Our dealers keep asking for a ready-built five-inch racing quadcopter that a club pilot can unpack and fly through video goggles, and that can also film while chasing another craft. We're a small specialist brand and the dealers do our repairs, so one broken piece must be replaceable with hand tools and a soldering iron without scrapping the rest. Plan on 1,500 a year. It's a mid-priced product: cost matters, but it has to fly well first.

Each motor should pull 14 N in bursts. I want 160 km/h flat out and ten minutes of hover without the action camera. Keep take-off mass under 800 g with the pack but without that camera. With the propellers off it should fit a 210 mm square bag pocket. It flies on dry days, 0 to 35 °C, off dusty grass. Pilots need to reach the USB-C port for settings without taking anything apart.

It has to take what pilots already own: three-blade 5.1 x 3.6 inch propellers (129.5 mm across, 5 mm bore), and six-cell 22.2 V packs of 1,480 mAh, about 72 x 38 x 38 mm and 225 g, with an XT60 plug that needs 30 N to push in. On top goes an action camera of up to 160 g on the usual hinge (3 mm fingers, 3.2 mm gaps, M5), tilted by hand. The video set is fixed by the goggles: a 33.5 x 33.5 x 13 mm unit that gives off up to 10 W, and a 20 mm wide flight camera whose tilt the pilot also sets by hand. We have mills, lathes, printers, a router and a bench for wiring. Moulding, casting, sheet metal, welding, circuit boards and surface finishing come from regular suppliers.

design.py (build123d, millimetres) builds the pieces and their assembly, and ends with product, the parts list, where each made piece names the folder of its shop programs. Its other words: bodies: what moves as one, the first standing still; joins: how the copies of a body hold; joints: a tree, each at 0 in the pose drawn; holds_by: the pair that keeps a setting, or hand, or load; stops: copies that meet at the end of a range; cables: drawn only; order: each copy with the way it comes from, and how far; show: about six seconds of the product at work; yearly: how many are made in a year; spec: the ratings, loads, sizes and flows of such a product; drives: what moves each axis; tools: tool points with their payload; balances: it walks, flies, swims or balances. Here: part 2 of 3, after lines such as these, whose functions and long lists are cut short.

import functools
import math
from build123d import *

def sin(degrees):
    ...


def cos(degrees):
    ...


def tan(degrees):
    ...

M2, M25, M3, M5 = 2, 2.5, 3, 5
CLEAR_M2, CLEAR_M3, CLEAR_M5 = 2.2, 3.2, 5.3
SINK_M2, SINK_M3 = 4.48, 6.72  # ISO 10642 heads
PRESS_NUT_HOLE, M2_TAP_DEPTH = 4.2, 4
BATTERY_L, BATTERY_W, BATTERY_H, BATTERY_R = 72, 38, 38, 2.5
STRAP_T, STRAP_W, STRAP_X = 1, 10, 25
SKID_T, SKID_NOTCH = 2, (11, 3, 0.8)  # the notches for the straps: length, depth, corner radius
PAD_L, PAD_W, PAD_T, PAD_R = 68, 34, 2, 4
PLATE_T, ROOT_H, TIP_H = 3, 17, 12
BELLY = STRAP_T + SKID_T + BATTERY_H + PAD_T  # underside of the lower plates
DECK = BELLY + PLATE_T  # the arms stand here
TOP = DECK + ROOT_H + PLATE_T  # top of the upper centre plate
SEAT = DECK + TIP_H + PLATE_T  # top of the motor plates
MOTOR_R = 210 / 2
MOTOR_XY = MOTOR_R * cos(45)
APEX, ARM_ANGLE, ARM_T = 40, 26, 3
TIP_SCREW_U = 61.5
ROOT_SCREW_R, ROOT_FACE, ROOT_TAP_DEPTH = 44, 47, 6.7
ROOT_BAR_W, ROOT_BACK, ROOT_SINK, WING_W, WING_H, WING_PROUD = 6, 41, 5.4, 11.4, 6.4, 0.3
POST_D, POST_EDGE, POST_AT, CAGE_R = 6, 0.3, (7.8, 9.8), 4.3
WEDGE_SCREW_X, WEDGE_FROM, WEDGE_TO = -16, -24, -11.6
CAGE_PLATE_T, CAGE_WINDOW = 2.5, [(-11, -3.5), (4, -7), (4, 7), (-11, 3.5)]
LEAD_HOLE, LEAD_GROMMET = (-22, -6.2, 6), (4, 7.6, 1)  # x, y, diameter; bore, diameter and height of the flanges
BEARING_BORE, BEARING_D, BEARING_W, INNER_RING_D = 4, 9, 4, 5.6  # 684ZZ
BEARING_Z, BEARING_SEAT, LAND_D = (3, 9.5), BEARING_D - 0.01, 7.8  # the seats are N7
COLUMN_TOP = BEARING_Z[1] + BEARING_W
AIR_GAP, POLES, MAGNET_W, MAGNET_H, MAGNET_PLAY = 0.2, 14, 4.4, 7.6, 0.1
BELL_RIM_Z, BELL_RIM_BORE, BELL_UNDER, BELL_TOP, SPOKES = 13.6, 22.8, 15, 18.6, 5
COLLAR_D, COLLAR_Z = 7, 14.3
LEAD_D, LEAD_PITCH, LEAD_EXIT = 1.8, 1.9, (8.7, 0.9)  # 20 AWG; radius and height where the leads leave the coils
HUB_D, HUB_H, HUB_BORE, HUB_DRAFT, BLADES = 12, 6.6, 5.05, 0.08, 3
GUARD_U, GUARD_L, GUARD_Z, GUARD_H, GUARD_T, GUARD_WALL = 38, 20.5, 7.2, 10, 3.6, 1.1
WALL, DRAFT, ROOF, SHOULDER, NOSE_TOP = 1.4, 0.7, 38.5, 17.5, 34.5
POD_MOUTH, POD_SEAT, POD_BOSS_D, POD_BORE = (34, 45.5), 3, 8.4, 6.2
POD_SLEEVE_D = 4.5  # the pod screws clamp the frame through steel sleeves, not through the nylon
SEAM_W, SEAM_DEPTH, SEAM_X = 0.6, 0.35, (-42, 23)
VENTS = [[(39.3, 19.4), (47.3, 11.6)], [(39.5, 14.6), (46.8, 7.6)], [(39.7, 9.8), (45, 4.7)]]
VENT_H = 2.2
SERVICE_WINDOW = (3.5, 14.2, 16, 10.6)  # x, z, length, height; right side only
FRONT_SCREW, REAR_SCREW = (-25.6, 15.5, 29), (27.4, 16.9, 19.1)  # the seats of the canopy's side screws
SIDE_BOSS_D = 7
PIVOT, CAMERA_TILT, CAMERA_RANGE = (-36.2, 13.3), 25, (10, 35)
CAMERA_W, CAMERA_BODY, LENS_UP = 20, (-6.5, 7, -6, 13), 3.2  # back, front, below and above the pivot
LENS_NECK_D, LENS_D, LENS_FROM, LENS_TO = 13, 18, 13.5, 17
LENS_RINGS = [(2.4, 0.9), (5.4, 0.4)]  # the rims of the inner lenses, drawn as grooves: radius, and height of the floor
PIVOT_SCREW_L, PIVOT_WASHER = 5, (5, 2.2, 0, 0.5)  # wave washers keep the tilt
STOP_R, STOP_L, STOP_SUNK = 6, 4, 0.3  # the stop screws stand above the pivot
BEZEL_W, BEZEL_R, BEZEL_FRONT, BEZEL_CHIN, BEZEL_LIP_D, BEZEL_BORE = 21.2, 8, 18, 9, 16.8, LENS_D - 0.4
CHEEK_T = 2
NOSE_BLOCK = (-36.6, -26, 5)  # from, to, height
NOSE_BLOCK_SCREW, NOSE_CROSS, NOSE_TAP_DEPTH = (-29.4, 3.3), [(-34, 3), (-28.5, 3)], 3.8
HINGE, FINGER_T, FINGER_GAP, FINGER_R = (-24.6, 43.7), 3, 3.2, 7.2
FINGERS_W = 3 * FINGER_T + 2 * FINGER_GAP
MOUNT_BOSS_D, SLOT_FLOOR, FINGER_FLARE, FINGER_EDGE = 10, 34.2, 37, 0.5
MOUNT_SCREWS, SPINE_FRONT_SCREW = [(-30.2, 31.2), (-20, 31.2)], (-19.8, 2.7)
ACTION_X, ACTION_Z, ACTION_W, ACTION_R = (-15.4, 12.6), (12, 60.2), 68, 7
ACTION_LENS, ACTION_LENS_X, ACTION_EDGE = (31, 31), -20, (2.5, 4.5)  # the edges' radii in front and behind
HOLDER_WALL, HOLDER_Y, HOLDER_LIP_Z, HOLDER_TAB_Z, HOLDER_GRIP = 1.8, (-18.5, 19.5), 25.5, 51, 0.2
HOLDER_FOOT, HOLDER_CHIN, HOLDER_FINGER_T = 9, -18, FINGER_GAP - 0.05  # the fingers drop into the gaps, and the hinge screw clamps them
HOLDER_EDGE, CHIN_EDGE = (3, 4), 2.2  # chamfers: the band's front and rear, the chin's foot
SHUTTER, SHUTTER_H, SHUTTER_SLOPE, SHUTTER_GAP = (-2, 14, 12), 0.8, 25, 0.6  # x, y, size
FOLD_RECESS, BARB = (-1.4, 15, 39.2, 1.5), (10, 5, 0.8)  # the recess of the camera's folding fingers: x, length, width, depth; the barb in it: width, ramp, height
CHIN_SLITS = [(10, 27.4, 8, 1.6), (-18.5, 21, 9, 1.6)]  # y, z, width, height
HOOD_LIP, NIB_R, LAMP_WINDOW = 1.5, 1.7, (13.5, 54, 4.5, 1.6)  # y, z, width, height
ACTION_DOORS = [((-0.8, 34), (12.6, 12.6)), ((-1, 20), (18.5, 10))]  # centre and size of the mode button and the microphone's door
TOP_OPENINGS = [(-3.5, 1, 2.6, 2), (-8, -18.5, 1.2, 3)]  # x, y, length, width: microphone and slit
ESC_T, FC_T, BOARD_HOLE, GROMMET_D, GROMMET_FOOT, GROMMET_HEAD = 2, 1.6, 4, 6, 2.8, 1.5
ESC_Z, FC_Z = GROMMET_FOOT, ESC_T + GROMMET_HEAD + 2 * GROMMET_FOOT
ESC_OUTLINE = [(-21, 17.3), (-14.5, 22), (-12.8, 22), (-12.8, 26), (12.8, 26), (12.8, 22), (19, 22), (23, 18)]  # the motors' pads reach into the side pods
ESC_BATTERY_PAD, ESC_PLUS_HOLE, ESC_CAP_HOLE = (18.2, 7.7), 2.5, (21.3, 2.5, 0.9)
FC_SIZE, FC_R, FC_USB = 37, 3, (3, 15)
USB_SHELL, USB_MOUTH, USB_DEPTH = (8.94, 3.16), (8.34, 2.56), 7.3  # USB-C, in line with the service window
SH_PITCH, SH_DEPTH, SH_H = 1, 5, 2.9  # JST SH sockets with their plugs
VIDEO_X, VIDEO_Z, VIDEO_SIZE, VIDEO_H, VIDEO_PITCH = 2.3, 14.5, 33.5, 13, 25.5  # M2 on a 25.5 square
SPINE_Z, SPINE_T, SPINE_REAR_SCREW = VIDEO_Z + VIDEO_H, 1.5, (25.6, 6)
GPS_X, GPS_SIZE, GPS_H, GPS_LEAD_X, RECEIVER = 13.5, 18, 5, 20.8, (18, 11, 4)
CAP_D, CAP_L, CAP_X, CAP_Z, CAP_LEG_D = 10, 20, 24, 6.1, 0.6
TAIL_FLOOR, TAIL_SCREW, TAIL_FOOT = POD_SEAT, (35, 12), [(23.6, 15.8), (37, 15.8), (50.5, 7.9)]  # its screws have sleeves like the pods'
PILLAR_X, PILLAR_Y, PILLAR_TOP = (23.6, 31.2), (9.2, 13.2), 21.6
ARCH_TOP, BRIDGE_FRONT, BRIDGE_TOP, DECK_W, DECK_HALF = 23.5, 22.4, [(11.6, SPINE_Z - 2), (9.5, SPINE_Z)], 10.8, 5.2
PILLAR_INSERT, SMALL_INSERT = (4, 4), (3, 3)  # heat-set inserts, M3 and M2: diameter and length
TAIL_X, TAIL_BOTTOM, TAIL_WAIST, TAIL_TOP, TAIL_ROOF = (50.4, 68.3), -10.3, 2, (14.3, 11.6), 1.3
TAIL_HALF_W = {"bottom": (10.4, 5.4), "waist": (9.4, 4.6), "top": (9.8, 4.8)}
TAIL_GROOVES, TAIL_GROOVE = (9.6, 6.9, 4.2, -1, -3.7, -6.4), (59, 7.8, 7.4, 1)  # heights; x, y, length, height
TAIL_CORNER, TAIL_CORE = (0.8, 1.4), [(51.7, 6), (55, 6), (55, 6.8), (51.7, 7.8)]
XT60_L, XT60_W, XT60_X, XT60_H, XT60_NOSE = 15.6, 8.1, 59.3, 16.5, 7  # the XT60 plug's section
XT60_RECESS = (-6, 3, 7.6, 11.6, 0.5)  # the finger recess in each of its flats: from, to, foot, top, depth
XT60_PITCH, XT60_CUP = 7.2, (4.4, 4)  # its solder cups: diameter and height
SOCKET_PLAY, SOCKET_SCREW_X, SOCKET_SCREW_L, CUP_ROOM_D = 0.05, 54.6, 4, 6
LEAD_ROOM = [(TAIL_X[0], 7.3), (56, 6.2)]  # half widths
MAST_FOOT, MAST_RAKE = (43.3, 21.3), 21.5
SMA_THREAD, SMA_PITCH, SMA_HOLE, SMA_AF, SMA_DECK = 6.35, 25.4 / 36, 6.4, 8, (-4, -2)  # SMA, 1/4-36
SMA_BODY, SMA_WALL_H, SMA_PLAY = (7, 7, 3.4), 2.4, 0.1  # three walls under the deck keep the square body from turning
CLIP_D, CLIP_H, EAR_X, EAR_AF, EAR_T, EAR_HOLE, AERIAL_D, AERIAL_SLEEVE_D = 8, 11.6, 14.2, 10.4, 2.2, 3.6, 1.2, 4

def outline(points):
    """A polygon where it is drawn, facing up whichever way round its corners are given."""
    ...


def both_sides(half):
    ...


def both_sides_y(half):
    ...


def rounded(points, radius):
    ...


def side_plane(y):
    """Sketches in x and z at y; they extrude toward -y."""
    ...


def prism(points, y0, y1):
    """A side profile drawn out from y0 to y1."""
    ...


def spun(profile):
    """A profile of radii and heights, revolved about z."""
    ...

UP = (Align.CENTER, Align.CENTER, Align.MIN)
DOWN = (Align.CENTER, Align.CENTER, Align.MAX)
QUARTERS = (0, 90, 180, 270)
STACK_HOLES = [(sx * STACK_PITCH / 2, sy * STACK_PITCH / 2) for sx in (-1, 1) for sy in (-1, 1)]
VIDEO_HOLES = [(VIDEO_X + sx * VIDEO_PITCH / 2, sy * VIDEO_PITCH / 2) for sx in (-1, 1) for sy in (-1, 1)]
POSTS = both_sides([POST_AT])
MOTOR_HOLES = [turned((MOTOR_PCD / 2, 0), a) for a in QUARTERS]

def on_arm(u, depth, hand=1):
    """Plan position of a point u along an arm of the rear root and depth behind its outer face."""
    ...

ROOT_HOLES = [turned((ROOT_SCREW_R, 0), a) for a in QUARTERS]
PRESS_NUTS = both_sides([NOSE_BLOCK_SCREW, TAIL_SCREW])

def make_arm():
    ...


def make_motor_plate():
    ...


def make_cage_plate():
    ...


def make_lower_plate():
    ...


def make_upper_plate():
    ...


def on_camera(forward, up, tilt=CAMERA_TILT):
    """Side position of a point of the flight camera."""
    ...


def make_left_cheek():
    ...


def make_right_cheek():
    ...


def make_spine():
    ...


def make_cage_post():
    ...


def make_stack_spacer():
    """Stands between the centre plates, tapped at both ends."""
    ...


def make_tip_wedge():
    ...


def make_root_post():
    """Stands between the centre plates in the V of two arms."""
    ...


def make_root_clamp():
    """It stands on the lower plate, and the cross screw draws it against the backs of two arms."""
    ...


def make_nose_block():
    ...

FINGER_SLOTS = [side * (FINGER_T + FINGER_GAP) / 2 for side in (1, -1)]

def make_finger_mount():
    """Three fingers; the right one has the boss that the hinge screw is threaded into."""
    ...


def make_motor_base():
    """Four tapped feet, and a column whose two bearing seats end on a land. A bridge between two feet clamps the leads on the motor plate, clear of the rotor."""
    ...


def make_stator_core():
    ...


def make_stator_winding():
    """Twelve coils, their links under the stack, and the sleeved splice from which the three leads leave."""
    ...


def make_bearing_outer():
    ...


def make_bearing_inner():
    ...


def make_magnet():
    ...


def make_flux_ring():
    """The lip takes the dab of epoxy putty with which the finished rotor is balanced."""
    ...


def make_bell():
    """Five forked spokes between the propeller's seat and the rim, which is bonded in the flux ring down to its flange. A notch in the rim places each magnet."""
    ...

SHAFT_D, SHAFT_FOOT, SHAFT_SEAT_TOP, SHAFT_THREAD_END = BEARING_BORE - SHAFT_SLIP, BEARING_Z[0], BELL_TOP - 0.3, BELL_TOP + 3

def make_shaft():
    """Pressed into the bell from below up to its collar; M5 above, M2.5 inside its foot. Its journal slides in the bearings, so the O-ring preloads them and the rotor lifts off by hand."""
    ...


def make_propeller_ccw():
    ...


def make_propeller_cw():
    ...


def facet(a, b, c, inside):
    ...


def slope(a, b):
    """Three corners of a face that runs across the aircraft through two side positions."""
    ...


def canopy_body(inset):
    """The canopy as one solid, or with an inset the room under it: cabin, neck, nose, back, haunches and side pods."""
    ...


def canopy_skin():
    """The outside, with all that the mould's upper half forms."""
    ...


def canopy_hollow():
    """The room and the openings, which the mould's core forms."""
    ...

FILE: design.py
def canopy_side_cuts():
    """Vents, seam, screw holes and the service window, which the mould's side slides form."""
    with BuildPart() as seam:
        with Locations((sum(SEAM_X) / 2, 0, SHOULDER)):
            Box(SEAM_X[1] - SEAM_X[0], 60, SEAM_W)
        add(canopy_body(SEAM_DEPTH), mode=Mode.SUBTRACT)
    with BuildPart() as cuts:
        add(seam.part)
        for (x0, z0), (x1, z1) in VENTS:
            add(prism([(x0, z0), (x1, z1), (x1, z1 - VENT_H), (x0, z0 - VENT_H)], -20, 20))
        with BuildSketch(side_plane(30)), Locations(SERVICE_WINDOW[:2]):
            RectangleRounded(*SERVICE_WINDOW[2:], 0.8)
        extrude(amount=12)
        for side in (1, -1):
            for x, y, z in (FRONT_SCREW, REAR_SCREW):
                with Locations(Plane((x, side * y, z), z_dir=(0, side, 0))):
                    Cylinder(CLEAR_M3 / 2 + 0.1, 8)
                    Cylinder(SIDE_BOSS_D / 2 - 0.4, 4, align=UP)
            with Locations(Plane((PIVOT[0], side * 15.05, PIVOT[1]), z_dir=(0, side, 0))):
                Cylinder(1.3, 6)
                Cylinder(2.8, 3, align=UP)
    return cuts.part


def canopy_rings():
    """Raised seats for the side screws."""
    with BuildPart() as rings:
        with Locations(*[Plane((x, side * y, z), z_dir=(0, side, 0)) for x, y, z in (FRONT_SCREW, REAR_SCREW) for side in (1, -1)]):
            Cylinder(SIDE_BOSS_D / 2, 2.2, align=DOWN)
    return rings.part


def make_canopy():
    with BuildPart() as canopy:
        add(canopy_skin())
        add(canopy_rings())
        add(canopy_hollow(), mode=Mode.SUBTRACT)
        add(canopy_side_cuts(), mode=Mode.SUBTRACT)
    return canopy.part


# ---------------------------------------------------------------- other plastic pieces
MAST_AXIS = (sin(MAST_RAKE), 0, cos(MAST_RAKE))


def on_mast(along, aft=0.0):
    """Side position of a point along the antenna's axis from the foot of its nut."""
    return (MAST_FOOT[0] + along * sin(MAST_RAKE) + aft * cos(MAST_RAKE), MAST_FOOT[1] + along * cos(MAST_RAKE) - aft * sin(MAST_RAKE))


def xt60_section(grow=0.0, widen=0.0):
    """The XT60's keyed outline, its chamfered end aft."""
    x, y = XT60_L / 2 + grow, (XT60_W + widen) / 2 + grow
    return outline(both_sides([(-x, y), (x - 2.7, y), (x, y - 2.6)]))


def tail_section(level, z, inset=0.0):
    front, rear = TAIL_HALF_W[level]
    half = [(TAIL_X[0] + inset, front), (TAIL_X[1] - TAIL_CORNER[0], rear), (TAIL_X[1] - rear * tan(DRAFT), rear - TAIL_CORNER[1])]
    return Plane.XY.offset(z) * outline([*half, (TAIL_X[1], 0), *both_sides(half)[len(half):]])


def tail_mouth():
    return tail_section("bottom", TAIL_BOTTOM, (TAIL_WAIST - TAIL_BOTTOM) * tan(DRAFT))


def tail_ceiling(x):
    return TAIL_TOP[0] - TAIL_ROOF + (TAIL_TOP[1] - TAIL_TOP[0]) * (x - TAIL_X[0]) / (TAIL_X[1] - TAIL_X[0])


def opening_to(x, end, size):
    """A size of a room at x, grown by its draft from the room's rear end."""
    return size + (end - x) * tan(DRAFT)


def room(side, plan):
    """A room from its side view and the right half of its plan."""
    with BuildPart() as cutter:
        extrude(outline(both_sides(plan)), amount=ROOF, both=True)
        add(prism(side, -ROOF, ROOF), mode=Mode.INTERSECT)
    return cutter.part


RIB_X = (XT60_X + XT60_RECESS[0] + 0.2, XT60_X + XT60_RECESS[1] - 0.2)
RIB_Z = (TAIL_BOTTOM + XT60_RECESS[2] + SOCKET_PLAY, TAIL_BOTTOM + XT60_RECESS[3] - SOCKET_PLAY)
RECESS_Y, SOCKET_TOP = XT60_W / 2 - XT60_RECESS[4], TAIL_BOTTOM + XT60_H
SOCKET_SHIFT = XT60_RECESS[4] + SOCKET_PLAY
SOCKET_WALL = XT60_W / 2 + SOCKET_PLAY + SOCKET_SHIFT
CUPS = [XT60_X + side * XT60_PITCH / 2 for side in (-1, 1)]  # plus, minus
SMA_POCKET, SMA_WALL = SMA_BODY[0] / 2 + SMA_PLAY, SMA_DECK[0] - SMA_WALL_H


def tail_passage(front):
    """What the mould's front slide forms: the arch, the capacitor's channel, the leads' way to the solder cups and the antenna socket's pocket."""
    end, back, (seat, _) = RIB_X[1], PILLAR_X[1], on_mast(SMA_DECK[0], SMA_POCKET)
    floor = [(x, TAIL_FLOOR - (TAIL_X[0] - x) * tan(DRAFT) + 0.1) for x in (front, end)]
    trough = [(x, RIB_Z[1] - (end - x) * tan(DRAFT)) for x in (front, end)]
    crown = [(x, opening_to(x, back, ARCH_TOP)) for x in (back, front)]
    with BuildPart() as passage:
        add(room([*floor, (end, ARCH_TOP - 1), *crown], [(x, opening_to(x, back, PILLAR_Y[0])) for x in (front, back)]))
        add(room([*floor, *[(x, tail_ceiling(x)) for x in (end, TAIL_X[0])], *[on_mast(SMA_WALL, side * SMA_POCKET) for side in (1, -1)], *crown],
                 [(front, opening_to(front, *LEAD_ROOM[0])), *LEAD_ROOM, (end, SOCKET_WALL)]))
        add(room([*trough, (end, CAP_Z), (front, CAP_Z)], [(x, opening_to(x, end, SOCKET_WALL)) for x in (front, end)]))
        add(room([(back, CAP_Z), on_mast(SMA_WALL - 1, SMA_POCKET), on_mast(SMA_DECK[0], SMA_POCKET), on_mast(SMA_DECK[0], -DECK_HALF - 1), crown[0]],
                 [(x, opening_to(x, seat, SMA_POCKET)) for x in (back, seat)]))
    return passage.part


def tail_pocket():
    """The battery socket, its leads soldered on and fed ahead, slides up the pocket's right side. A set screw then pushes it left, where a rib fills its finger recess."""
    depth = SOCKET_TOP - TAIL_BOTTOM
    with BuildPart() as pocket:
        with BuildSketch(Plane.XY.offset(SOCKET_TOP)), Locations((XT60_X, SOCKET_SHIFT / 2)):
            add(xt60_section(SOCKET_PLAY, SOCKET_SHIFT))
        extrude(amount=-depth, taper=-DRAFT)
        with Locations((CUPS[1], SOCKET_SHIFT / 2, SOCKET_TOP)):
            Cone(CUP_ROOM_D / 2, CUP_ROOM_D / 2 - 0.1, tail_ceiling(CUPS[1]) - SOCKET_TOP, align=UP)
        with BuildSketch(Plane.YZ.offset(RIB_X[0])):
            add(outline([(-XT60_W, RIB_Z[0]), (-RECESS_Y - SOCKET_PLAY, RIB_Z[0]), (-RECESS_Y, RIB_Z[1]), (-XT60_W, RIB_Z[1])]))
        extrude(amount=RIB_X[1] - RIB_X[0], mode=Mode.SUBTRACT)
        for side, top in ((-1, RIB_Z[1]), (1, RIB_Z[0] - 1)):
            with BuildSketch(Plane.XY.offset(top)):
                add(outline([(x, side * y) for x, y in TAIL_CORE]))
            extrude(amount=TAIL_BOTTOM - top, taper=-DRAFT)
    return pocket.part


def tail_box():
    with BuildPart() as box:
        loft([tail_mouth(), tail_section("waist", TAIL_WAIST), tail_section("top", TAIL_TOP[0])], ruled=True)
        for side in (1, -1):
            split(bisect_by=facet(*slope(*zip(TAIL_X, TAIL_TOP))[:2], (TAIL_X[1], side, TAIL_TOP[1] - tan(DRAFT)), (XT60_X, 0, 0)), keep=Keep.BOTTOM)
        front, rear = TAIL_HALF_W["waist"]
        taper = math.degrees(math.atan2(front - rear, TAIL_X[1] - TAIL_CORNER[0] - TAIL_X[0]))
        x, y, length, height = TAIL_GROOVE
        for side in (1, -1):
            with Locations(*[Location((x, side * (y + abs(z - TAIL_WAIST) * (0.03 if z > 0 else 0.075)), z), (0, 0, -side * taper)) for z in TAIL_GROOVES]):
                add(extrude(outline(both_sides_y([(length / 2 + 1, side * 1.3), (length / 2, -side * 1.3)])), height / 2, both=True, mode=Mode.PRIVATE), mode=Mode.SUBTRACT)
    return box.part


DECK_RIDGE = [(PILLAR_X[1] - 1, SPINE_Z - 0.5), on_mast(SMA_DECK[1], -DECK_HALF), on_mast(SMA_DECK[1], DECK_HALF), (TAIL_X[0] + 2, TAIL_TOP[0] - 0.6)]
SOCKET_SCREW = (SOCKET_SCREW_X, RECESS_Y + SOCKET_SCREW_L, sum(RIB_Z) / 2)


@functools.cache
def tail_moulding():
    """The ribbed box round the battery socket, and ahead of it the floor, pillars, bridge and antenna deck."""
    x, _, z = REAR_SCREW
    edge = TAIL_FOOT[0][1]
    with BuildPart() as tail:
        with BuildSketch(Plane.YZ.offset(PILLAR_X[0])):
            add(outline([(edge, 0), *[(y, TAIL_FLOOR + (TAIL_SCREW[1] - abs(y)) * tan(DRAFT)) for y in (edge, 0, -edge)], (-edge, 0)]))
        extrude(amount=TAIL_X[1] - PILLAR_X[0])
        extrude(outline(both_sides(TAIL_FOOT)), amount=2 * TAIL_FLOOR, mode=Mode.INTERSECT)
        add(tail_box())
        with BuildSketch(Plane.YZ.offset(BRIDGE_FRONT)):
            add(outline(both_sides_y([(PILLAR_Y[1], 0), (PILLAR_Y[1], PILLAR_TOP), *BRIDGE_TOP])))
        frame = extrude(amount=PILLAR_X[1] - BRIDGE_FRONT, mode=Mode.PRIVATE)
        side_view = [(PILLAR_X[0], 0), (TAIL_X[0], 0), (TAIL_X[0], SPINE_Z), (BRIDGE_FRONT, SPINE_Z), (BRIDGE_FRONT, ARCH_TOP), (PILLAR_X[0], PILLAR_TOP)]
        add(frame & room(side_view, [(BRIDGE_FRONT, edge), (PILLAR_X[1] - edge * tan(DRAFT), edge), (PILLAR_X[1], 0.1)]))
        add(prism([*DECK_RIDGE, (DECK_RIDGE[-1][0], CAP_Z), (DECK_RIDGE[0][0], CAP_Z)], -DECK_W / 2, DECK_W / 2))
        add(tail_passage(BRIDGE_FRONT - 1), mode=Mode.SUBTRACT)
        add(tail_pocket(), mode=Mode.SUBTRACT)
        with Locations(*both_sides([TAIL_SCREW])):
            Hole(POD_SLEEVE_D / 2 + 0.05, TAIL_FLOOR + 1)
        with Locations(*[Plane((x, side * PILLAR_Y[1], z), z_dir=(0, side, 0)) for side in (1, -1)]):
            Hole(PILLAR_INSERT[0] / 2, PILLAR_INSERT[1] + 1)
        with Locations(*[(*p, SPINE_Z) for p in both_sides([SPINE_REAR_SCREW])]):
            Hole(SMALL_INSERT[0] / 2, SPINE_Z - ARCH_TOP + 1)
        with Locations(Plane(SOCKET_SCREW, z_dir=(0, 1, 0))):
            Hole(SMALL_INSERT[0] / 2, SOCKET_SCREW_L)
    return tail.part


def make_tail():
    x, z = on_mast(SMA_DECK[1])
    with BuildPart() as tail:
        add(tail_moulding())
        with Locations(Plane((x, 0, z), z_dir=MAST_AXIS)):
            Hole(SMA_HOLE / 2, SMA_DECK[1] - SMA_DECK[0] + 1)
    return tail.part


def bezel_back():
    return facet((0, BEZEL_W / 2, LENS_FROM + 0.5), (1, BEZEL_W / 2, LENS_FROM + 0.5), (0, -BEZEL_W / 2, BEZEL_CHIN + 0.5), (0, 0, BEZEL_FRONT))


def make_bezel():
    """Soft guard on the lens, with a visor above and a chin below. z is the optical axis, from the camera's pivot; y is up."""
    with BuildPart() as bezel:
        with BuildSketch(Plane.XY.offset(BEZEL_CHIN)):
            RectangleRounded(BEZEL_W, BEZEL_W, BEZEL_R)
            add(rounded(both_sides_y([(6.5, 5), (6.5, BEZEL_W / 2 + 0.2), (4, BEZEL_W / 2 + 1.2)]), 1))
            add(rounded(both_sides_y([(BEZEL_W / 2 - 1.5, -5), (BEZEL_W / 2 - 1.5, -BEZEL_W / 2 - 0.8)]), 2))
        extrude(amount=BEZEL_FRONT - BEZEL_CHIN)
        chamfer(bezel.faces().sort_by(Axis.Z)[-1].outer_wire().edges(), 0.5)
        split(bisect_by=bezel_back(), keep=Keep.BOTTOM)
        Cylinder(BEZEL_BORE / 2, LENS_TO, align=UP, mode=Mode.SUBTRACT)
        Hole(BEZEL_LIP_D / 2)
    return bezel.part


def make_lead_guard():
    """A channel that is taped to the arm over the three motor leads; z points away from the arm."""
    half, inner = GUARD_H / 2, 1.5 * LEAD_PITCH + 0.2
    with BuildPart() as guard:
        with BuildSketch(Plane.YZ):
            add(outline(both_sides_y([(half, 0), (half - 0.1, GUARD_T - 1.2), (half - 1.2, GUARD_T)])))
            add(outline(both_sides_y([(inner + 0.4, 0), (inner, GUARD_T - GUARD_WALL)])), mode=Mode.SUBTRACT)
        extrude(amount=GUARD_L / 2, both=True)
    return guard.part


def make_aerial_clip():
    """Two sleeves on the cage's posts, with an eyed ear each for the receiver's aerial."""
    with BuildPart() as clip:
        with Locations(*POSTS):
            Cylinder(CLIP_D / 2, CLIP_H, align=UP)
        with Locations((POST_AT[0] + CLIP_D / 2 - 1.6, 0, 0)):
            Box(1.4, 2 * POST_AT[1], 3, align=UP)
        for _, y in POSTS:
            with BuildSketch(side_plane(y + EAR_T / 2)), Locations((EAR_X, CLIP_H / 2)):
                RegularPolygon(EAR_AF / 2, 8, major_radius=False, rotation=22.5)
                Rectangle(EAR_X - POST_AT[0], EAR_AF - 2, align=(Align.MAX, Align.CENTER))
                Circle(EAR_HOLE / 2, mode=Mode.SUBTRACT)
            extrude(amount=EAR_T)
        with Locations(*POSTS):
            Hole(POST_D / 2 + 0.1)
    return clip.part


def action_profile(grow):
    """Side outline of the action camera, grown or shrunk."""
    with BuildSketch() as profile:
        add(outline([(ACTION_X[0] - grow, ACTION_Z[0] - grow), (ACTION_X[1] + grow, ACTION_Z[0] - grow), (ACTION_X[1] + grow, ACTION_Z[1] + grow), (ACTION_X[0] - grow, ACTION_Z[1] + grow)]))
        fillet(profile.vertices().group_by(Axis.X)[-1], ACTION_EDGE[1] + grow)
        fillet(profile.vertices().group_by(Axis.X)[0], ACTION_EDGE[0] + grow)
    return profile.sketch


LENS_Y, LENS_Z = -ACTION_W / 2 + ACTION_LENS[0] / 2, ACTION_Z[1] - ACTION_LENS[1] / 2


def holder_room():
    """What the camera sweeps as it slides in from the left; the band is drawn a little tight on it."""
    with BuildPart() as room:
        with BuildSketch(side_plane(ACTION_W)):
            add(action_profile(-HOLDER_GRIP))
        extrude(amount=2 * ACTION_W)
        with BuildSketch(Plane.YZ.offset(ACTION_LENS_X)), Locations((LENS_Y - 15, LENS_Z)):
            RectangleRounded(ACTION_LENS[0] + 30, ACTION_LENS[1] - 2 * HOLDER_GRIP, ACTION_R)
        extrude(amount=10)
    return room.part


def make_holder():
    """A band round the action camera with a hood on its lens, a chin pad and two fingers. Its origin is the hinge.

    The hood stops the camera to the right. A ramped barb on the floor's right edge stops it to the left, until a thumb bends that edge down."""
    y0, y1 = HOLDER_Y
    with BuildPart() as finger:
        with BuildSketch(side_plane(HOLDER_FINGER_T / 2)):
            Circle(FINGER_R)
            Rectangle(2 * FINGER_R, HOLDER_FOOT + 1, align=(Align.CENTER, Align.MIN))
        extrude(amount=HOLDER_FINGER_T)
        chamfer(finger.edges().filter_by(Plane.XZ), FINGER_EDGE)
        with Locations(side_plane(0)):
            Hole(CLEAR_M5 / 2 - 0.05)
    with BuildPart() as holder:
        with BuildSketch(side_plane(y1)) as band:
            with Locations((sum(ACTION_X) / 2, sum(ACTION_Z) / 2)):
                Rectangle(*[b - a + 2 * HOLDER_WALL for a, b in (ACTION_X, ACTION_Z)])
            chamfer(band.vertices().group_by(Axis.X)[-1], HOLDER_EDGE[1])
            chamfer(band.vertices().group_by(Axis.X)[0], HOLDER_EDGE[0])
        extrude(amount=y1 - y0)
        with Locations((ACTION_X[0], y1, (HOLDER_LIP_Z + HOLDER_TAB_Z) / 2)):
            Box(8, 2 * (y1 - LENS_Y), HOLDER_TAB_Z - HOLDER_LIP_Z, mode=Mode.SUBTRACT)
        with BuildSketch(side_plane(y1)):
            add(rounded([(HOLDER_CHIN, HOLDER_FOOT + CHIN_EDGE), (HOLDER_CHIN + CHIN_EDGE, HOLDER_FOOT), (ACTION_X[1] - 2.5, HOLDER_FOOT), (ACTION_X[1] + 1, ACTION_Z[0] + 2),
                         (0, HOLDER_LIP_Z + 2), (ACTION_X[0] - 0.8, HOLDER_LIP_Z + 2), (HOLDER_CHIN, HOLDER_LIP_Z - 0.5)], 1.2))
        extrude(amount=y1 - y0)
        with Locations((HOLDER_CHIN, y0, HOLDER_LIP_Z - 1)):
            Box(4, ACTION_LENS[0] / 2, 5, align=Align.MIN)  # the web from chin to hood closes the band
        with BuildSketch(Plane.YZ.offset(ACTION_LENS_X - HOLDER_WALL)):
            with Locations((LENS_Y, LENS_Z)):
                RectangleRounded(ACTION_LENS[0] + 2 * HOLDER_WALL, ACTION_LENS[1] + 2 * HOLDER_WALL, ACTION_R + HOLDER_WALL)
            split(bisect_by=Plane.YZ.offset(y0))
        extrude(amount=12)
        with Locations(*[(0, y, 0) for y in FINGER_SLOTS]):
            add(finger.part)
        add(holder_room(), mode=Mode.SUBTRACT)
        width, ramp, height = BARB
        with BuildSketch(Plane.YZ.offset(FOLD_RECESS[0])):
            add(outline([(y1 - ramp, ACTION_Z[0]), (y1, ACTION_Z[0]), (y1, ACTION_Z[0] + height), (y1 - 1, ACTION_Z[0] + height)]))
        extrude(amount=width / 2, both=True)
        with BuildSketch(Plane.YZ.offset(ACTION_LENS_X)), Locations((LENS_Y, LENS_Z)):
            RectangleRounded(ACTION_LENS[0] - 2 * HOOD_LIP, ACTION_LENS[1] - 2 * HOOD_LIP, ACTION_R - HOOD_LIP)
        extrude(amount=-HOLDER_WALL, mode=Mode.SUBTRACT)
        with Locations(*[(ACTION_LENS_X - HOLDER_WALL / 2, y0 + NIB_R, LENS_Z + side * (ACTION_LENS[1] / 2 - HOOD_LIP)) for side in (1, -1)]):
            Cylinder(NIB_R - 0.1, HOLDER_WALL, rotation=(0, 90, 0))
        for y, z, width, height in (LAMP_WINDOW, *CHIN_SLITS):
            with Locations((ACTION_X[0] - 1, y, z)):
                Box(4, width, height, mode=Mode.SUBTRACT)
        x, y, size = SHUTTER
        with BuildSketch(Plane.XY.offset(ACTION_Z[1] - 1)), Locations((x, y - size / 2 - SHUTTER_GAP)):
            RectangleRounded(size + 2 * SHUTTER_GAP, 2 * size, 2 + SHUTTER_GAP, align=(Align.CENTER, Align.MIN))
        extrude(amount=4, mode=Mode.SUBTRACT)
        for x, y, length, width in TOP_OPENINGS:
            with Locations((x, y, ACTION_Z[1] + 1)):
                Box(length, width, 4, mode=Mode.SUBTRACT)
    return holder.part


def make_battery_pad():
    with BuildPart() as pad:
        with BuildSketch():
            RectangleRounded(PAD_L, PAD_W, PAD_R)
        extrude(amount=PAD_T)
    return pad.part


def make_skid_plate():
    """Lies under the battery, inside the straps, whose notches keep it from sliding out."""
    length, depth, radius = SKID_NOTCH
    with BuildPart() as plate:
        with BuildSketch():
            RectangleRounded(BATTERY_L, BATTERY_W, BATTERY_R)
            with GridLocations(2 * STRAP_X, BATTERY_W, 2, 2):
                RectangleRounded(length, 2 * depth, radius, mode=Mode.SUBTRACT)
        extrude(amount=SKID_T)
    return plate.part


# ---------------------------------------------------------------- circuit boards
def bare_board(plan, thickness, holes=()):
    with BuildPart() as board:
        extrude(plan, amount=thickness)
        with Locations(*STACK_HOLES):
            Hole(BOARD_HOLE / 2)
        for x, y, d in holes:
            with Locations((x, y)):
                Hole(d / 2)
    return board.part


def speed_controller_outline():
    return rounded(both_sides(ESC_OUTLINE), 0.8)


def flight_controller_outline():
    return rounded(both_sides([(-FC_SIZE / 2, FC_SIZE / 2), (FC_SIZE / 2, FC_SIZE / 2)]), FC_R)


def make_speed_controller():
    x, y, d = ESC_CAP_HOLE
    return bare_board(speed_controller_outline(), ESC_T, [(x, y, d), (x, -y, d), (ESC_BATTERY_PAD[0], -ESC_BATTERY_PAD[1], ESC_PLUS_HOLE)])


def make_flight_controller():
    return bare_board(flight_controller_outline(), FC_T)


# ---------------------------------------------------------------- bought parts
def shank(d, top, length):
    return [(0, -length), (d * 0.38, -length), (d / 2, -length + d * 0.12), (d / 2, top)]


def with_socket(profile, top, key, depth):
    with BuildPart() as screw:
        add(profile)
        with BuildSketch(Plane.XY.offset(top)):
            RegularPolygon(key / 2, 6, major_radius=False)
        extrude(amount=-depth, mode=Mode.SUBTRACT)
    return screw.part


def button_screw(d, length):
    """ISO 7380, and the trade's M2 of the same form."""
    head, height, key = {M2: (3.5, 1.3, 1.3), M25: (4.7, 1.4, 1.5), M3: (5.7, 1.65, 2), M5: (9.5, 2.75, 3)}[d]
    with BuildPart() as blank:
        with BuildSketch(Plane.XZ):
            with BuildLine():
                Polyline((key * 0.65, height), (0, height), *shank(d, 0, length), (head / 2, 0), (head / 2, height * 0.15))
                RadiusArc((head / 2, height * 0.15), (key * 0.65, height), -head * 0.5)
            make_face()
        revolve(axis=Axis.Z)
    return with_socket(blank.part, height, key, height * 0.65)


def sunk_screw(d, length):
    """ISO 10642."""
    head, key = {M2: (SINK_M2, 1.3), M3: (SINK_M3, 2)}[d]
    return with_socket(spun([*shank(d, (d - head) / 2, length), (head / 2, 0), (0, 0)]), 0, key, d * 0.37)


def set_screw(length):
    """ISO 4026 M2."""
    return with_socket(spun([*shank(M2, 0, length), (0, 0)]), 0, 0.9, 1.5)


def pan_screw(length):
    """ISO 7045 M2."""
    with BuildPart() as screw:
        add(spun([*shank(M2, 0, length), (2, 0), (2, 0.7), (1.7, 1.25), (1.2, 1.6), (0, 1.6)]))
        with Locations((0, 0, 1.6)):
            Box(2, 0.45, 2, mode=Mode.SUBTRACT)
            Box(0.45, 2, 2, mode=Mode.SUBTRACT)
    return screw.part


def hexagon(across, z0, z1):
    with BuildPart() as part:
        with BuildSketch(Plane.XY.offset(z0)):
            RegularPolygon(across / 2, 6, major_radius=False)
        extrude(amount=z1 - z0)
        add(spun([(0, z0), (across / 2, z0), (across, z0 + across * 0.29), (across, z1), (0, z1)]), mode=Mode.INTERSECT)
        add(spun([(0, z0), (across, z0), (across, z1 - across * 0.29), (across / 2, z1), (0, z1)]), mode=Mode.INTERSECT)
    return part.part


def nut(across, height, bore):
    with BuildPart() as part:
        add(hexagon(across, 0, height))
        Hole(bore / 2)
    return part.part


def ring(outer, bore, z0, z1):
    return spun([(bore / 2, z0), (outer / 2, z0), (outer / 2, z1), (bore / 2, z1)])


PROP_NUT_H = 6


def make_propeller_nut():
    """All four shafts have right-hand threads; the nut's nylon ring locks it whichever way the rotor turns."""
    with BuildPart() as part:
        add(hexagon(8, 0.8, 4.6))
        add(spun([(0, 0), (5.7, 0), (5.7, 0.7), (4, 1.5), (3.8, 4.6), (3.7, PROP_NUT_H - 0.6), (3.1, PROP_NUT_H), (0, PROP_NUT_H)]))
        Hole(M5 / 2)
    return part.part


def make_press_nut():
    return spun([(M3 / 2, -0.9), (PRESS_NUT_HOLE / 2, -0.9), (PRESS_NUT_HOLE / 2, 0), (3.15, 0), (3.15, 1.5), (M3 / 2, 1.5)])


def make_o_ring():
    with BuildPart() as seal:
        Torus(BEARING_BORE / 2 + 0.5, 0.5)
    return seal.part


def grommet(board, bore=M3, hole=BOARD_HOLE, flange=GROMMET_D, foot=GROMMET_FOOT, head=GROMMET_HEAD):
    """Its origin is the underside of the board or plate that it sits in."""
    return spun([(d / 2, z) for d, z in ((bore, -foot), (flange, -foot), (flange, 0), (hole, 0), (hole, board), (flange, board), (flange, board + head), (bore, board + head))])


def make_lead_grommet():
    bore, flange, height = LEAD_GROMMET
    return grommet(PLATE_T, bore, LEAD_HOLE[2], flange, height, height)


def make_usb_socket():
    """Its mouth faces +y."""
    with BuildPart() as socket:
        with BuildSketch(side_plane(USB_DEPTH / 2)), Locations((0, USB_SHELL[1] / 2)):
            SlotOverall(*USB_SHELL)
        extrude(amount=USB_DEPTH)
        with BuildSketch(side_plane(USB_DEPTH / 2)), Locations((0, USB_SHELL[1] / 2)):
            SlotOverall(*USB_MOUTH)
            Rectangle(6.7, 0.7, mode=Mode.SUBTRACT)  # tongue
        extrude(amount=USB_DEPTH - 1, mode=Mode.SUBTRACT)
    return socket.part


def sh_socket(pins):
    """A side-entry JST SH socket with its plug in; the wires leave toward +x from x = 0."""
    with BuildPart() as socket:
        with Locations((-0.9, 0, 0)):
            Box(SH_DEPTH - 0.9, pins * SH_PITCH + 2, SH_H, align=(Align.MAX, Align.CENTER, Align.MIN))
        with Locations((0, 0, SH_H / 2)):
            Box(1, pins * SH_PITCH + 1, 2, align=(Align.MAX, Align.CENTER, Align.CENTER))
    return socket.part

def make_capacitor():
    """Lies aft of the speed controller, its legs bent down into the board."""
    x, y, _ = ESC_CAP_HOLE
    with BuildPart() as cap:
        with Locations(Plane((CAP_X, 0, CAP_Z), z_dir=(1, 0, 0))):
            Cylinder(CAP_D / 2, CAP_L, align=UP)
        fillet(cap.edges().filter_by(GeomType.CIRCLE), 0.6)
        for side in (1, -1):
            with BuildLine() as leg:
                FilletPolyline((CAP_X + 0.5, side * y, CAP_Z), (x, side * y, CAP_Z), (x, side * y, ESC_Z - 0.5), radius=1)
            with BuildSketch(leg.line ^ 0):
                Circle(CAP_LEG_D / 2)
            sweep(path=leg.line)
    return cap.part


def make_video_unit():
    with BuildPart() as unit:
        with BuildSketch():
            RectangleRounded(VIDEO_SIZE, VIDEO_SIZE, 4)
        extrude(amount=VIDEO_H)
        chamfer(unit.edges().filter_by(Plane.XY), 1)
        with Locations((0, 0, VIDEO_H)), GridLocations(3, 0, 7, 1):
            Box(1.2, 27, 1.6, mode=Mode.SUBTRACT)  # cooling ribs
        with GridLocations(VIDEO_PITCH, VIDEO_PITCH, 2, 2):
            Hole(M2 / 2)
        with BuildSketch(side_plane(VIDEO_SIZE / 2)), Locations((1, 3.2)):
            SlotOverall(8.6, 2.8)  # USB-C for updates, reached with the canopy off
        extrude(amount=6, mode=Mode.SUBTRACT)
    return unit.part


def make_flight_camera():
    """z is the way it looks and y is up, from the pivot; two M2 holes in each side."""
    back, front, below, above = CAMERA_BODY
    with BuildPart() as camera:
        with Locations((0, (above + below) / 2, (front + back) / 2)):
            Box(CAMERA_W, above - below, front - back)
        chamfer(camera.edges().filter_by(Axis.X), 1.6)
        with Locations((0, LENS_UP, 0)):
            add(spun([(0, front), (LENS_NECK_D / 2, front), (LENS_NECK_D / 2, LENS_FROM - 1.5), (LENS_D / 2, LENS_FROM), (LENS_D / 2, LENS_TO), (0, LENS_TO)]))
        with Locations(*[Plane((side * CAMERA_W / 2, up, 0), z_dir=(side, 0, 0)) for side in (1, -1) for up in (0, STOP_R)]):
            Hole(M2 / 2, 3)
    return camera.part


def make_camera_lens():
    with BuildPart() as lens:
        with BuildSketch(Plane.XZ):
            with BuildLine():
                Polyline((0, LENS_TO + 1.3), (0, LENS_TO), (BEZEL_LIP_D / 2 - 0.3, LENS_TO))
                RadiusArc((BEZEL_LIP_D / 2 - 0.3, LENS_TO), (0, LENS_TO + 1.3), -28)
            make_face()
        revolve(axis=Axis.Z)
        for radius, height in LENS_RINGS:
            add(ring(2 * radius + 0.5, 2 * radius - 0.5, LENS_TO + height, LENS_TO + 2), mode=Mode.SUBTRACT)
    return lens.part


def make_action_camera():
    """Its origin is the hinge."""
    with BuildPart() as camera:
        with BuildSketch(Plane.YZ.offset(ACTION_X[0])), Locations((0, sum(ACTION_Z) / 2)):
            RectangleRounded(ACTION_W, ACTION_Z[1] - ACTION_Z[0], ACTION_R)
        extrude(amount=ACTION_X[1] - ACTION_X[0])
        fillet(camera.faces().sort_by(Axis.X)[-1].edges(), ACTION_EDGE[1])
        fillet(camera.faces().sort_by(Axis.X)[0].edges(), ACTION_EDGE[0])
        with BuildSketch(Plane.YZ.offset(ACTION_LENS_X)), Locations((LENS_Y + 0.15, LENS_Z - 0.15)):
            RectangleRounded(ACTION_LENS[0] - 0.3, ACTION_LENS[1] - 0.3, ACTION_R)
        extrude(amount=9)
        chamfer(camera.faces().sort_by(Axis.X)[0].edges(), 0.7)
        with BuildSketch(Plane.YZ.offset(ACTION_X[0])), Locations((LENS_Y + 0.15, LENS_Z - 0.15)):
            RectangleRounded(*ACTION_LENS, ACTION_R)
            RectangleRounded(ACTION_LENS[0] - 1.1, ACTION_LENS[1] - 1.1, ACTION_R - 0.4, mode=Mode.SUBTRACT)
        extrude(amount=-0.4, mode=Mode.SUBTRACT)  # seam of the lens cover
        with BuildSketch(Plane.XY.offset(ACTION_Z[1])), Locations(SHUTTER[:2]):
            RectangleRounded(SHUTTER[2], SHUTTER[2], 2)
        extrude(amount=SHUTTER_H, taper=90 - SHUTTER_SLOPE)
        with BuildSketch(Plane.XY.offset(ACTION_Z[0])), Locations((FOLD_RECESS[0], 0)):
            RectangleRounded(*FOLD_RECESS[1:3], 2)
        extrude(amount=FOLD_RECESS[3], mode=Mode.SUBTRACT)
        with BuildSketch(side_plane(-ACTION_W / 2 + 1)):
            for centre, size in ACTION_DOORS:
                with Locations(centre):
                    RectangleRounded(*size, 2)
                    RectangleRounded(size[0] - 1.4, size[1] - 1.4, 1.3, mode=Mode.SUBTRACT)
        extrude(amount=2, mode=Mode.SUBTRACT)
    return camera.part


SMA_NUT_H, SMA_ENGAGED = 7.5, 4.5
HEAD_W, HEAD_FOOT, HEAD_WAIST, HEAD_TOP, HEAD_EDGE = 15.2, 67.6, 79.4, 87.6, 0.3


def make_antenna():
    """z runs along the mast from the foot of its nut. The head is a square block whose corners are cut back above and below its waist."""
    waist = HEAD_W * cos(45)
    top, foot = (waist * (1 - abs(z - HEAD_WAIST) / (HEAD_TOP - HEAD_WAIST) / 2) + HEAD_EDGE for z in (HEAD_TOP, HEAD_FOOT))
    with BuildPart() as head:
        with Locations((0, 0, HEAD_FOOT)):
            Box(HEAD_W, HEAD_W, HEAD_TOP - HEAD_FOOT, rotation=(0, 0, 45), align=UP)
        for turn in (0, 90):
            add(Rot(0, 0, turn) * prism(both_sides_y([(foot, HEAD_FOOT), (waist + HEAD_EDGE, HEAD_WAIST), (top, HEAD_TOP)]), -HEAD_W, HEAD_W), mode=Mode.INTERSECT)
        fillet(head.edges(), HEAD_EDGE)
    with BuildPart() as antenna:
        add(spun([(0, SMA_NUT_H), (3, SMA_NUT_H), (3, 16), (2.7, 16.3), (2.7, 19.5), (2.2, 20), (2.2, 27), (1.6, 27.6), (1.6, HEAD_FOOT + 1), (0, HEAD_FOOT + 1)]))
        add(head.part)
    return antenna.part


def make_antenna_nut():
    with BuildPart() as part:
        add(hexagon(SMA_AF, 0, SMA_NUT_H))
        Cylinder(SMA_THREAD / 2, SMA_ENGAGED, align=UP, mode=Mode.SUBTRACT)
    return part.part


def make_antenna_socket():
    """A right-angle bulkhead socket; its pigtail leaves toward -x."""
    with BuildPart() as socket:
        with Locations((0, 0, SMA_DECK[0])):
            Cylinder(SMA_THREAD / 2, SMA_ENGAGED - SMA_DECK[0], align=UP)
            Box(*SMA_BODY, align=DOWN)
    return socket.part


def make_battery():
    with BuildPart() as pack:
        Box(BATTERY_L, BATTERY_W, BATTERY_H, align=UP)
        fillet(pack.edges(), BATTERY_R)
    return pack.part


def make_strap():
    """Round the battery, up through the lower plate's slots and across its top."""
    with BuildPart() as strap:
        with BuildSketch(Plane.YZ):
            for grow, mode in ((STRAP_T, Mode.ADD), (0, Mode.SUBTRACT)):
                half = BATTERY_W / 2 + grow
                loop = outline(both_sides_y([(half, STRAP_T - grow), (half, DECK + grow)]))
                loop = loop.fillet_2d(BATTERY_R + grow, loop.vertices().group_by(Axis.Y)[0])
                add(loop.fillet_2d(STRAP_T, loop.vertices().group_by(Axis.Y)[-1]) if grow else loop, mode=mode)
        extrude(amount=STRAP_W / 2, both=True)
    return strap.part


XT60_PLUG_H, XT60_SHROUD, XT60_GRIP = 8.5, 0.8, 0.02


def make_battery_socket():
    with BuildPart() as socket:
        extrude(xt60_section(), amount=XT60_H)
        extrude(xt60_section(-XT60_SHROUD), amount=XT60_NOSE, mode=Mode.SUBTRACT)
        x0, x1, foot, top, depth = XT60_RECESS
        with Locations(*[((x0 + x1) / 2, side * XT60_W / 2, foot) for side in (1, -1)]):
            Box(x1 - x0, 2 * depth, top - foot, align=UP, mode=Mode.SUBTRACT)
        with Locations((0, 0, XT60_H)), GridLocations(XT60_PITCH, 0, 2, 1):
            Cylinder(XT60_CUP[0] / 2, XT60_CUP[1], align=UP)
    return socket.part


def make_battery_plug():
    with BuildPart() as plug:
        extrude(xt60_section(), amount=-XT60_PLUG_H)
        extrude(xt60_section(XT60_GRIP - XT60_SHROUD), amount=XT60_NOSE)
    return plug.part


BALANCE_PLUG, XH_PITCH = (17.6, 4, 7.6), 2.5  # JST XH, seven ways
BALANCE_X, BALANCE_Y = 63, (XT60_W + BALANCE_PLUG[1]) / 2


def make_balance_plug():
    with BuildPart() as plug:
        Box(*BALANCE_PLUG, align=UP)
        with Locations((0, 0, BALANCE_PLUG[2])), GridLocations(XH_PITCH, 0, 7, 1):
            Box(1.2, 1.2, 8, mode=Mode.SUBTRACT)
    return plug.part


def make_satellite_module():
    with BuildPart() as module:
        Box(GPS_SIZE, GPS_SIZE, 3, align=UP)
        with BuildSketch(Plane.XY.offset(3)):
            RectangleRounded(GPS_SIZE - 3, GPS_SIZE - 3, 1.5)
        extrude(amount=GPS_H - 3)
    return module.part


def make_receiver():
    with BuildPart() as receiver:
        Box(*RECEIVER, align=UP)
        fillet(receiver.edges().filter_by(Axis.X), 1)
    return receiver.part


def make_aerial():
    """A dipole along z, thick where it sits in the clip's ears."""
    half = [(AERIAL_D / 2, 21), (AERIAL_D / 2, POST_AT[1] + 2), (AERIAL_SLEEVE_D / 2, POST_AT[1] + 0.9)]
    return spun([(0, 21), *half, *[(r, -z) for r, z in reversed(half)], (0, -21)])


# ---------------------------------------------------------------- places
FLIP = Rot(180, 0, 0)
ROOTS = [Rot(0, 0, a) for a in QUARTERS]  # rear, right, front, left
ARMS = [root * Pos(APEX, 0, DECK) * Rot(0, 0, hand * (90 - ARM_ANGLE)) * Rot(90, 0, 0) for root in ROOTS for hand in (1, -1)]
ARM_PLATES = [arm * Pos(0, 0, -ARM_T * (k % 2 == 0)) for k, arm in enumerate(ARMS)]
ARM_FACES = [arm if k % 2 == 0 else arm * Pos(0, TIP_H, 0) * FLIP for k, arm in enumerate(ARMS)]  # z points out of the outer face
CORNERS = ["rear right", "front right", "front left", "rear left"]
SIGNS = [(1, 1), (-1, 1), (-1, -1), (1, -1)]
SPIN = [1, -1, 1, -1]  # 1: anticlockwise from above
CAGES = [Rot(0, 0, 45 + a) * Pos(MOTOR_R, 0, 0) for a in QUARTERS]
MOTORS = [Pos(sx * MOTOR_XY, sy * MOTOR_XY, SEAT) * Rot(0, 0, 135 if sx > 0 else -45) for sx, sy in SIGNS]  # leads toward the flanks
ROTOR_TURNS, POLE_TURNS = (-25, 150, 35, 150), [k * 360 / POLES for k in range(POLES)]
ROTORS = [Pos(sx * MOTOR_XY, sy * MOTOR_XY, SEAT) * Rot(0, 0, a) for (sx, sy), a in zip(SIGNS, ROTOR_TURNS)]
GUARDS = [Location(Plane((sx * abs(y), sy * x, DECK + GUARD_Z), x_dir=(sx * cos(ARM_ANGLE), sy * sin(ARM_ANGLE), 0), z_dir=(-sx * sin(ARM_ANGLE), sy * cos(ARM_ANGLE), 0)))
          for sx, sy in SIGNS for x, y in [on_arm(GUARD_U, 0)]]
ON_TOP = Pos(0, 0, TOP)
CAMERA = Location(Plane((PIVOT[0], 0, TOP + PIVOT[1]), x_dir=(0, -1, 0), z_dir=(-cos(CAMERA_TILT), 0, sin(CAMERA_TILT))))
ON_HINGE = Pos(HINGE[0], 0, TOP + HINGE[1])
MAST = Pos(MAST_FOOT[0], 0, TOP + MAST_FOOT[1]) * Rot(0, MAST_RAKE, 0)
ESC_FACE, FC_FACE = TOP + ESC_Z + ESC_T, TOP + FC_Z + FC_T
# sockets: where the wires leave, and which way
ESC_LINK, FC_LINK = (-20, 3.5, 180), (-18.5, 3.5, 180)
FC_VIDEO, FC_GPS, FC_RECEIVER = (0, -18.5, -90), (18, 0, 0), (-18.5, -6.8, 180)


def socket_at(place, z):
    return Pos(*place[:2], z) * Rot(0, 0, place[2])


def from_side(x, y, z):
    """A screw whose head bears at y and whose shank points to the middle."""
    return Location(Plane((x, y, TOP + z), z_dir=(0, math.copysign(1, y), 0)))


CHEEK_Y = CAMERA_W / 2 + CHEEK_T
SIDES = (-1, 1)

if __name__ == "__main__":
    arm, motor_plate, cage_plate, cage_post, tip_wedge = make_arm(), make_motor_plate(), make_cage_plate(), make_cage_post(), make_tip_wedge()
    root_post, root_clamp, spacer, guard, strap = make_root_post(), make_root_clamp(), make_stack_spacer(), make_lead_guard(), make_strap()
    base, core, winding, outer_ring, inner_ring = make_motor_base(), make_stator_core(), make_stator_winding(), make_bearing_outer(), make_bearing_inner()
    bell, flux_ring, magnet, shaft, o_ring = make_bell(), make_flux_ring(), make_magnet(), make_shaft(), make_o_ring()
    ccw, cw, propeller_nut, press_nut = make_propeller_ccw(), make_propeller_cw(), make_propeller_nut(), make_press_nut()
    lower_grommet, upper_grommet = grommet(ESC_T), grommet(FC_T)
    m3x8, m3x10, m3x16, m3x20 = (button_screw(M3, length) for length in (8, 10, 16, 20))
    cage_screw, wave_washer = sunk_screw(M3, 8), ring(*PIVOT_WASHER)
    motor_screw, cheek_screw, shaft_screw, pivot_screw = sunk_screw(M3, 6), sunk_screw(M2, 5), button_screw(M25, 5), button_screw(M2, PIVOT_SCREW_L)
    stop_screw, m2x5, pod_sleeve, shaft_washer = set_screw(STOP_L), pan_screw(5), ring(POD_SLEEVE_D, CLEAR_M3, 0, POD_SEAT), ring(6, 2.7, 0, 0.5)
    insert_m3, insert_m2, socket_8, socket_4 = ring(PILLAR_INSERT[0], M3, -PILLAR_INSERT[1], 0), ring(SMALL_INSERT[0], M2, -SMALL_INSERT[1], 0), sh_socket(8), sh_socket(4)

    assembly = Compound(children=[
        Pos(0, 0, BELLY) * make_lower_plate(),  # Lower plate-1
        Pos(0, 0, TOP - PLATE_T) * make_upper_plate(),  # Upper plate-1
        *[place * arm for place in ARM_PLATES],  # Arm
        *[root * Pos(0, 0, DECK) * root_post for root in ROOTS],  # Root post
        *[root * Pos(0, 0, DECK) * root_clamp for root in ROOTS],  # Root clamp
        *[root * Pos(ROOT_FACE + WING_PROUD, 0, DECK + ROOT_H / 2) * Rot(0, 90, 0) * m3x16 for root in ROOTS],  # Clamp screw
        *[Pos(*p, BELLY) * FLIP * m3x8 for p in ROOT_HOLES],  # Belly screw
        Pos(*ROOT_HOLES[2], TOP) * m3x8,  # Front deck screw-1
        Pos(*ROOT_HOLES[0], TOP) * cage_screw,  # Rear deck screw-1
        *[Pos(*p, DECK) * spacer for p in STACK_HOLES],  # Stack spacer
        *[Pos(*p, BELLY) * FLIP * cage_screw for p in STACK_HOLES],  # Spacer screw
        *[Pos(*p, TOP - PLATE_T) * FLIP * press_nut for p in PRESS_NUTS],  # Press nut
        Pos(*LEAD_HOLE[:2], TOP - PLATE_T) * make_lead_grommet(),  # Lead grommet-1
        *[cage * Pos(0, 0, DECK) * tip_wedge for cage in CAGES],  # Tip wedge
        *[face * Pos(TIP_SCREW_U, TIP_H / 2, 0) * m3x8 for face in ARM_FACES],  # Tip screw
        *[cage * Pos(0, 0, SEAT - PLATE_T) * motor_plate for cage in CAGES],  # Motor plate
        *[cage * Pos(0, 0, DECK - CAGE_PLATE_T) * cage_plate for cage in CAGES],  # Cage plate
        *[cage * Pos(*p, DECK) * cage_post for cage in CAGES for p in POSTS],  # Cage post
        *[cage * Pos(*p, SEAT) * m3x8 for cage in CAGES for p in POSTS],  # Upper cage screw
        *[cage * Pos(WEDGE_SCREW_X, 0, SEAT) * m3x8 for cage in CAGES],  # Wedge screw
        *[cage * Pos(*p, DECK - CAGE_PLATE_T) * FLIP * cage_screw for cage in CAGES for p in [*POSTS, (WEDGE_SCREW_X, 0)]],  # Lower cage screw
        *[place * guard for place in GUARDS],  # Lead guard
        *[motor * base for motor in MOTORS],  # Motor base
        *[motor * Pos(*p, -PLATE_T) * FLIP * motor_screw for motor in MOTORS for p in MOTOR_HOLES],  # Motor screw
        *[motor * core for motor in MOTORS],  # Stator core
        *[motor * winding for motor in MOTORS],  # Stator winding
        *[motor * Pos(0, 0, z) * outer_ring for motor in MOTORS for z in BEARING_Z],  # Bearing outer ring
        *[rotor * Pos(0, 0, z) * inner_ring for rotor in ROTORS for z in BEARING_Z],  # Bearing inner ring
        *[rotor * shaft for rotor in ROTORS],  # Shaft
        *[rotor * bell for rotor in ROTORS],  # Bell
        *[rotor * flux_ring for rotor in ROTORS],  # Flux ring
        *[rotor * Rot(0, 0, a) * magnet for rotor in ROTORS for a in POLE_TURNS],  # Magnet
        *[rotor * Pos(0, 0, (COLUMN_TOP + COLLAR_Z) / 2) * o_ring for rotor in ROTORS],  # End play ring
        *[rotor * Pos(0, 0, SHAFT_FOOT - 0.5) * shaft_washer for rotor in ROTORS],  # Shaft washer
        *[rotor * Pos(0, 0, SHAFT_FOOT - 0.5) * FLIP * shaft_screw for rotor in ROTORS],  # Shaft screw
        *[rotor * Pos(0, 0, BELL_TOP) * ccw for rotor in ROTORS[::2]],  # Propeller CCW
        *[rotor * Pos(0, 0, BELL_TOP) * cw for rotor in ROTORS[1::2]],  # Propeller CW
        *[rotor * Pos(0, 0, BELL_TOP + HUB_H) * propeller_nut for rotor in ROTORS],  # Propeller nut
        Pos(0, 0, TOP + ESC_Z) * make_speed_controller(),  # Speed controller-1
        Pos(0, 0, TOP + FC_Z) * make_flight_controller(),  # Flight controller-1
        *[Pos(*p, TOP + ESC_Z) * lower_grommet for p in STACK_HOLES],  # Lower grommet
        *[Pos(*p, TOP + FC_Z) * upper_grommet for p in STACK_HOLES],  # Upper grommet
        *[Pos(*p, FC_FACE + GROMMET_HEAD) * m3x20 for p in STACK_HOLES],  # Stack screw
        *[socket_at(p, z) * socket_8 for p, z in ((ESC_LINK, ESC_FACE), (FC_LINK, FC_FACE))],  # Link socket
        socket_at(FC_VIDEO, FC_FACE) * sh_socket(6),  # Unit socket-1
        *[socket_at(p, FC_FACE) * socket_4 for p in (FC_RECEIVER, FC_GPS)],  # Receiver socket
        Pos(*FC_USB, FC_FACE) * make_usb_socket(),  # USB socket-1
        ON_TOP * make_capacitor(),  # Capacitor-1
        Pos(0, 0, DECK) * make_receiver(),  # Receiver-1
        CAGES[3] * Pos(0, 0, DECK + (TIP_H - CLIP_H) / 2) * make_aerial_clip(),  # Aerial clip-1
        CAGES[3] * Pos(EAR_X, 0, DECK + TIP_H / 2) * Rot(90, 0, 0) * make_aerial(),  # Receiver aerial-1
        ON_TOP * make_nose_block(),  # Nose block-1
        *[Pos(*p, TOP + NOSE_BLOCK[2]) * m3x10 for p in both_sides([NOSE_BLOCK_SCREW])],  # Nose block screw
        Pos(0, -CAMERA_W / 2, TOP) * Rot(90, 0, 0) * make_left_cheek(),  # Left cheek-1
        Pos(0, CHEEK_Y, TOP) * Rot(90, 0, 0) * make_right_cheek(),  # Right cheek-1
        *[from_side(x, side * CHEEK_Y, z) * cheek_screw for side in SIDES for x, z in MOUNT_SCREWS],  # Cheek screw
        *[from_side(x, side * CHEEK_Y, z) * m2x5 for side in SIDES for x, z in NOSE_CROSS],  # Cheek foot screw
        CAMERA * make_flight_camera(),  # Flight camera-1
        CAMERA * Pos(0, LENS_UP, 0) * make_camera_lens(),  # Camera lens-1
        CAMERA * Pos(0, LENS_UP, 0) * make_bezel(),  # Bezel-1
        *[from_side(PIVOT[0], side * CHEEK_Y, PIVOT[1]) * wave_washer for side in SIDES],  # Pivot washer
        *[from_side(PIVOT[0], side * (CHEEK_Y + PIVOT_WASHER[3]), PIVOT[1]) * pivot_screw for side in SIDES],  # Pivot screw
        *[from_side(x, side * (CHEEK_Y - STOP_SUNK), z) * stop_screw for side in SIDES for x, z in [on_camera(0, STOP_R)]],  # Stop screw
        ON_TOP * make_finger_mount(),  # Finger mount-1
        Pos(0, 0, TOP + SPINE_Z) * make_spine(),  # Spine-1
        Pos(VIDEO_X, 0, TOP + VIDEO_Z) * make_video_unit(),  # Video unit-1
        Pos(GPS_X, 0, TOP + SPINE_Z + SPINE_T) * make_satellite_module(),  # Satellite module-1
        *[Pos(*p, TOP + SPINE_Z + SPINE_T) * m2x5 for p in VIDEO_HOLES + both_sides([SPINE_REAR_SCREW])],  # Spine screw
        *[Pos(*p, TOP + SPINE_Z) * FLIP * m2x5 for p in both_sides([SPINE_FRONT_SCREW])],  # Spine screw
        ON_TOP * make_tail(),  # Tail-1
        *[Pos(*p, TOP) * pod_sleeve for p in both_sides([TAIL_SCREW])],  # Tail sleeve
        *[Pos(*p, TOP + TAIL_FLOOR) * m3x8 for p in both_sides([TAIL_SCREW])],  # Tail screw
        *[from_side(REAR_SCREW[0], side * PILLAR_Y[1], REAR_SCREW[2]) * insert_m3 for side in SIDES],  # Pillar insert
        *[Pos(*p, TOP + SPINE_Z) * insert_m2 for p in both_sides([SPINE_REAR_SCREW])],  # Bridge insert
        MAST * make_antenna_socket(),  # Antenna socket-1
        MAST * Pos(0, 0, SMA_DECK[1]) * nut(SMA_AF, 1.7, SMA_THREAD),  # Socket nut-1
        MAST * make_antenna_nut(),  # Antenna nut-1
        MAST * make_antenna(),  # Antenna-1
        Pos(XT60_X, 0, TOP + TAIL_BOTTOM) * make_battery_socket(),  # Battery socket-1
        from_side(SOCKET_SCREW_X, SOCKET_WALL + 0.15 + SMALL_INSERT[1], SOCKET_SCREW[2]) * insert_m2,  # Socket insert-1
        from_side(*SOCKET_SCREW) * set_screw(SOCKET_SCREW_L),  # Socket screw-1
        ON_TOP * make_canopy(),  # Canopy-1
        *[from_side(FRONT_SCREW[0], side * FRONT_SCREW[1], FRONT_SCREW[2]) * m3x10 for side in SIDES],  # Front canopy screw
        *[from_side(REAR_SCREW[0], side * REAR_SCREW[1], REAR_SCREW[2]) * m3x8 for side in SIDES],  # Rear canopy screw
        *[Pos(*p, TOP) * pod_sleeve for p in ROOT_HOLES[1::2]],  # Pod sleeve
        *[Pos(*p, TOP + POD_SEAT) * m3x10 for p in ROOT_HOLES[1::2]],  # Pod screw
        ON_HINGE * make_holder(),  # Holder-1
        from_side(HINGE[0], -FINGERS_W / 2, HINGE[1]) * button_screw(M5, 18),  # Hinge screw-1
        ON_HINGE * make_action_camera(),  # Action camera-1
        Pos(0, 0, BELLY - PAD_T) * make_battery_pad(),  # Battery pad-1
        Pos(0, 0, STRAP_T + SKID_T) * make_battery(),  # Battery-1
        Pos(0, 0, STRAP_T) * make_skid_plate(),  # Skid plate-1
        *[Pos(side * STRAP_X, 0, 0) * strap for side in SIDES],  # Strap
        Pos(XT60_X, 0, TOP + TAIL_BOTTOM) * make_battery_plug(),  # Battery plug-1
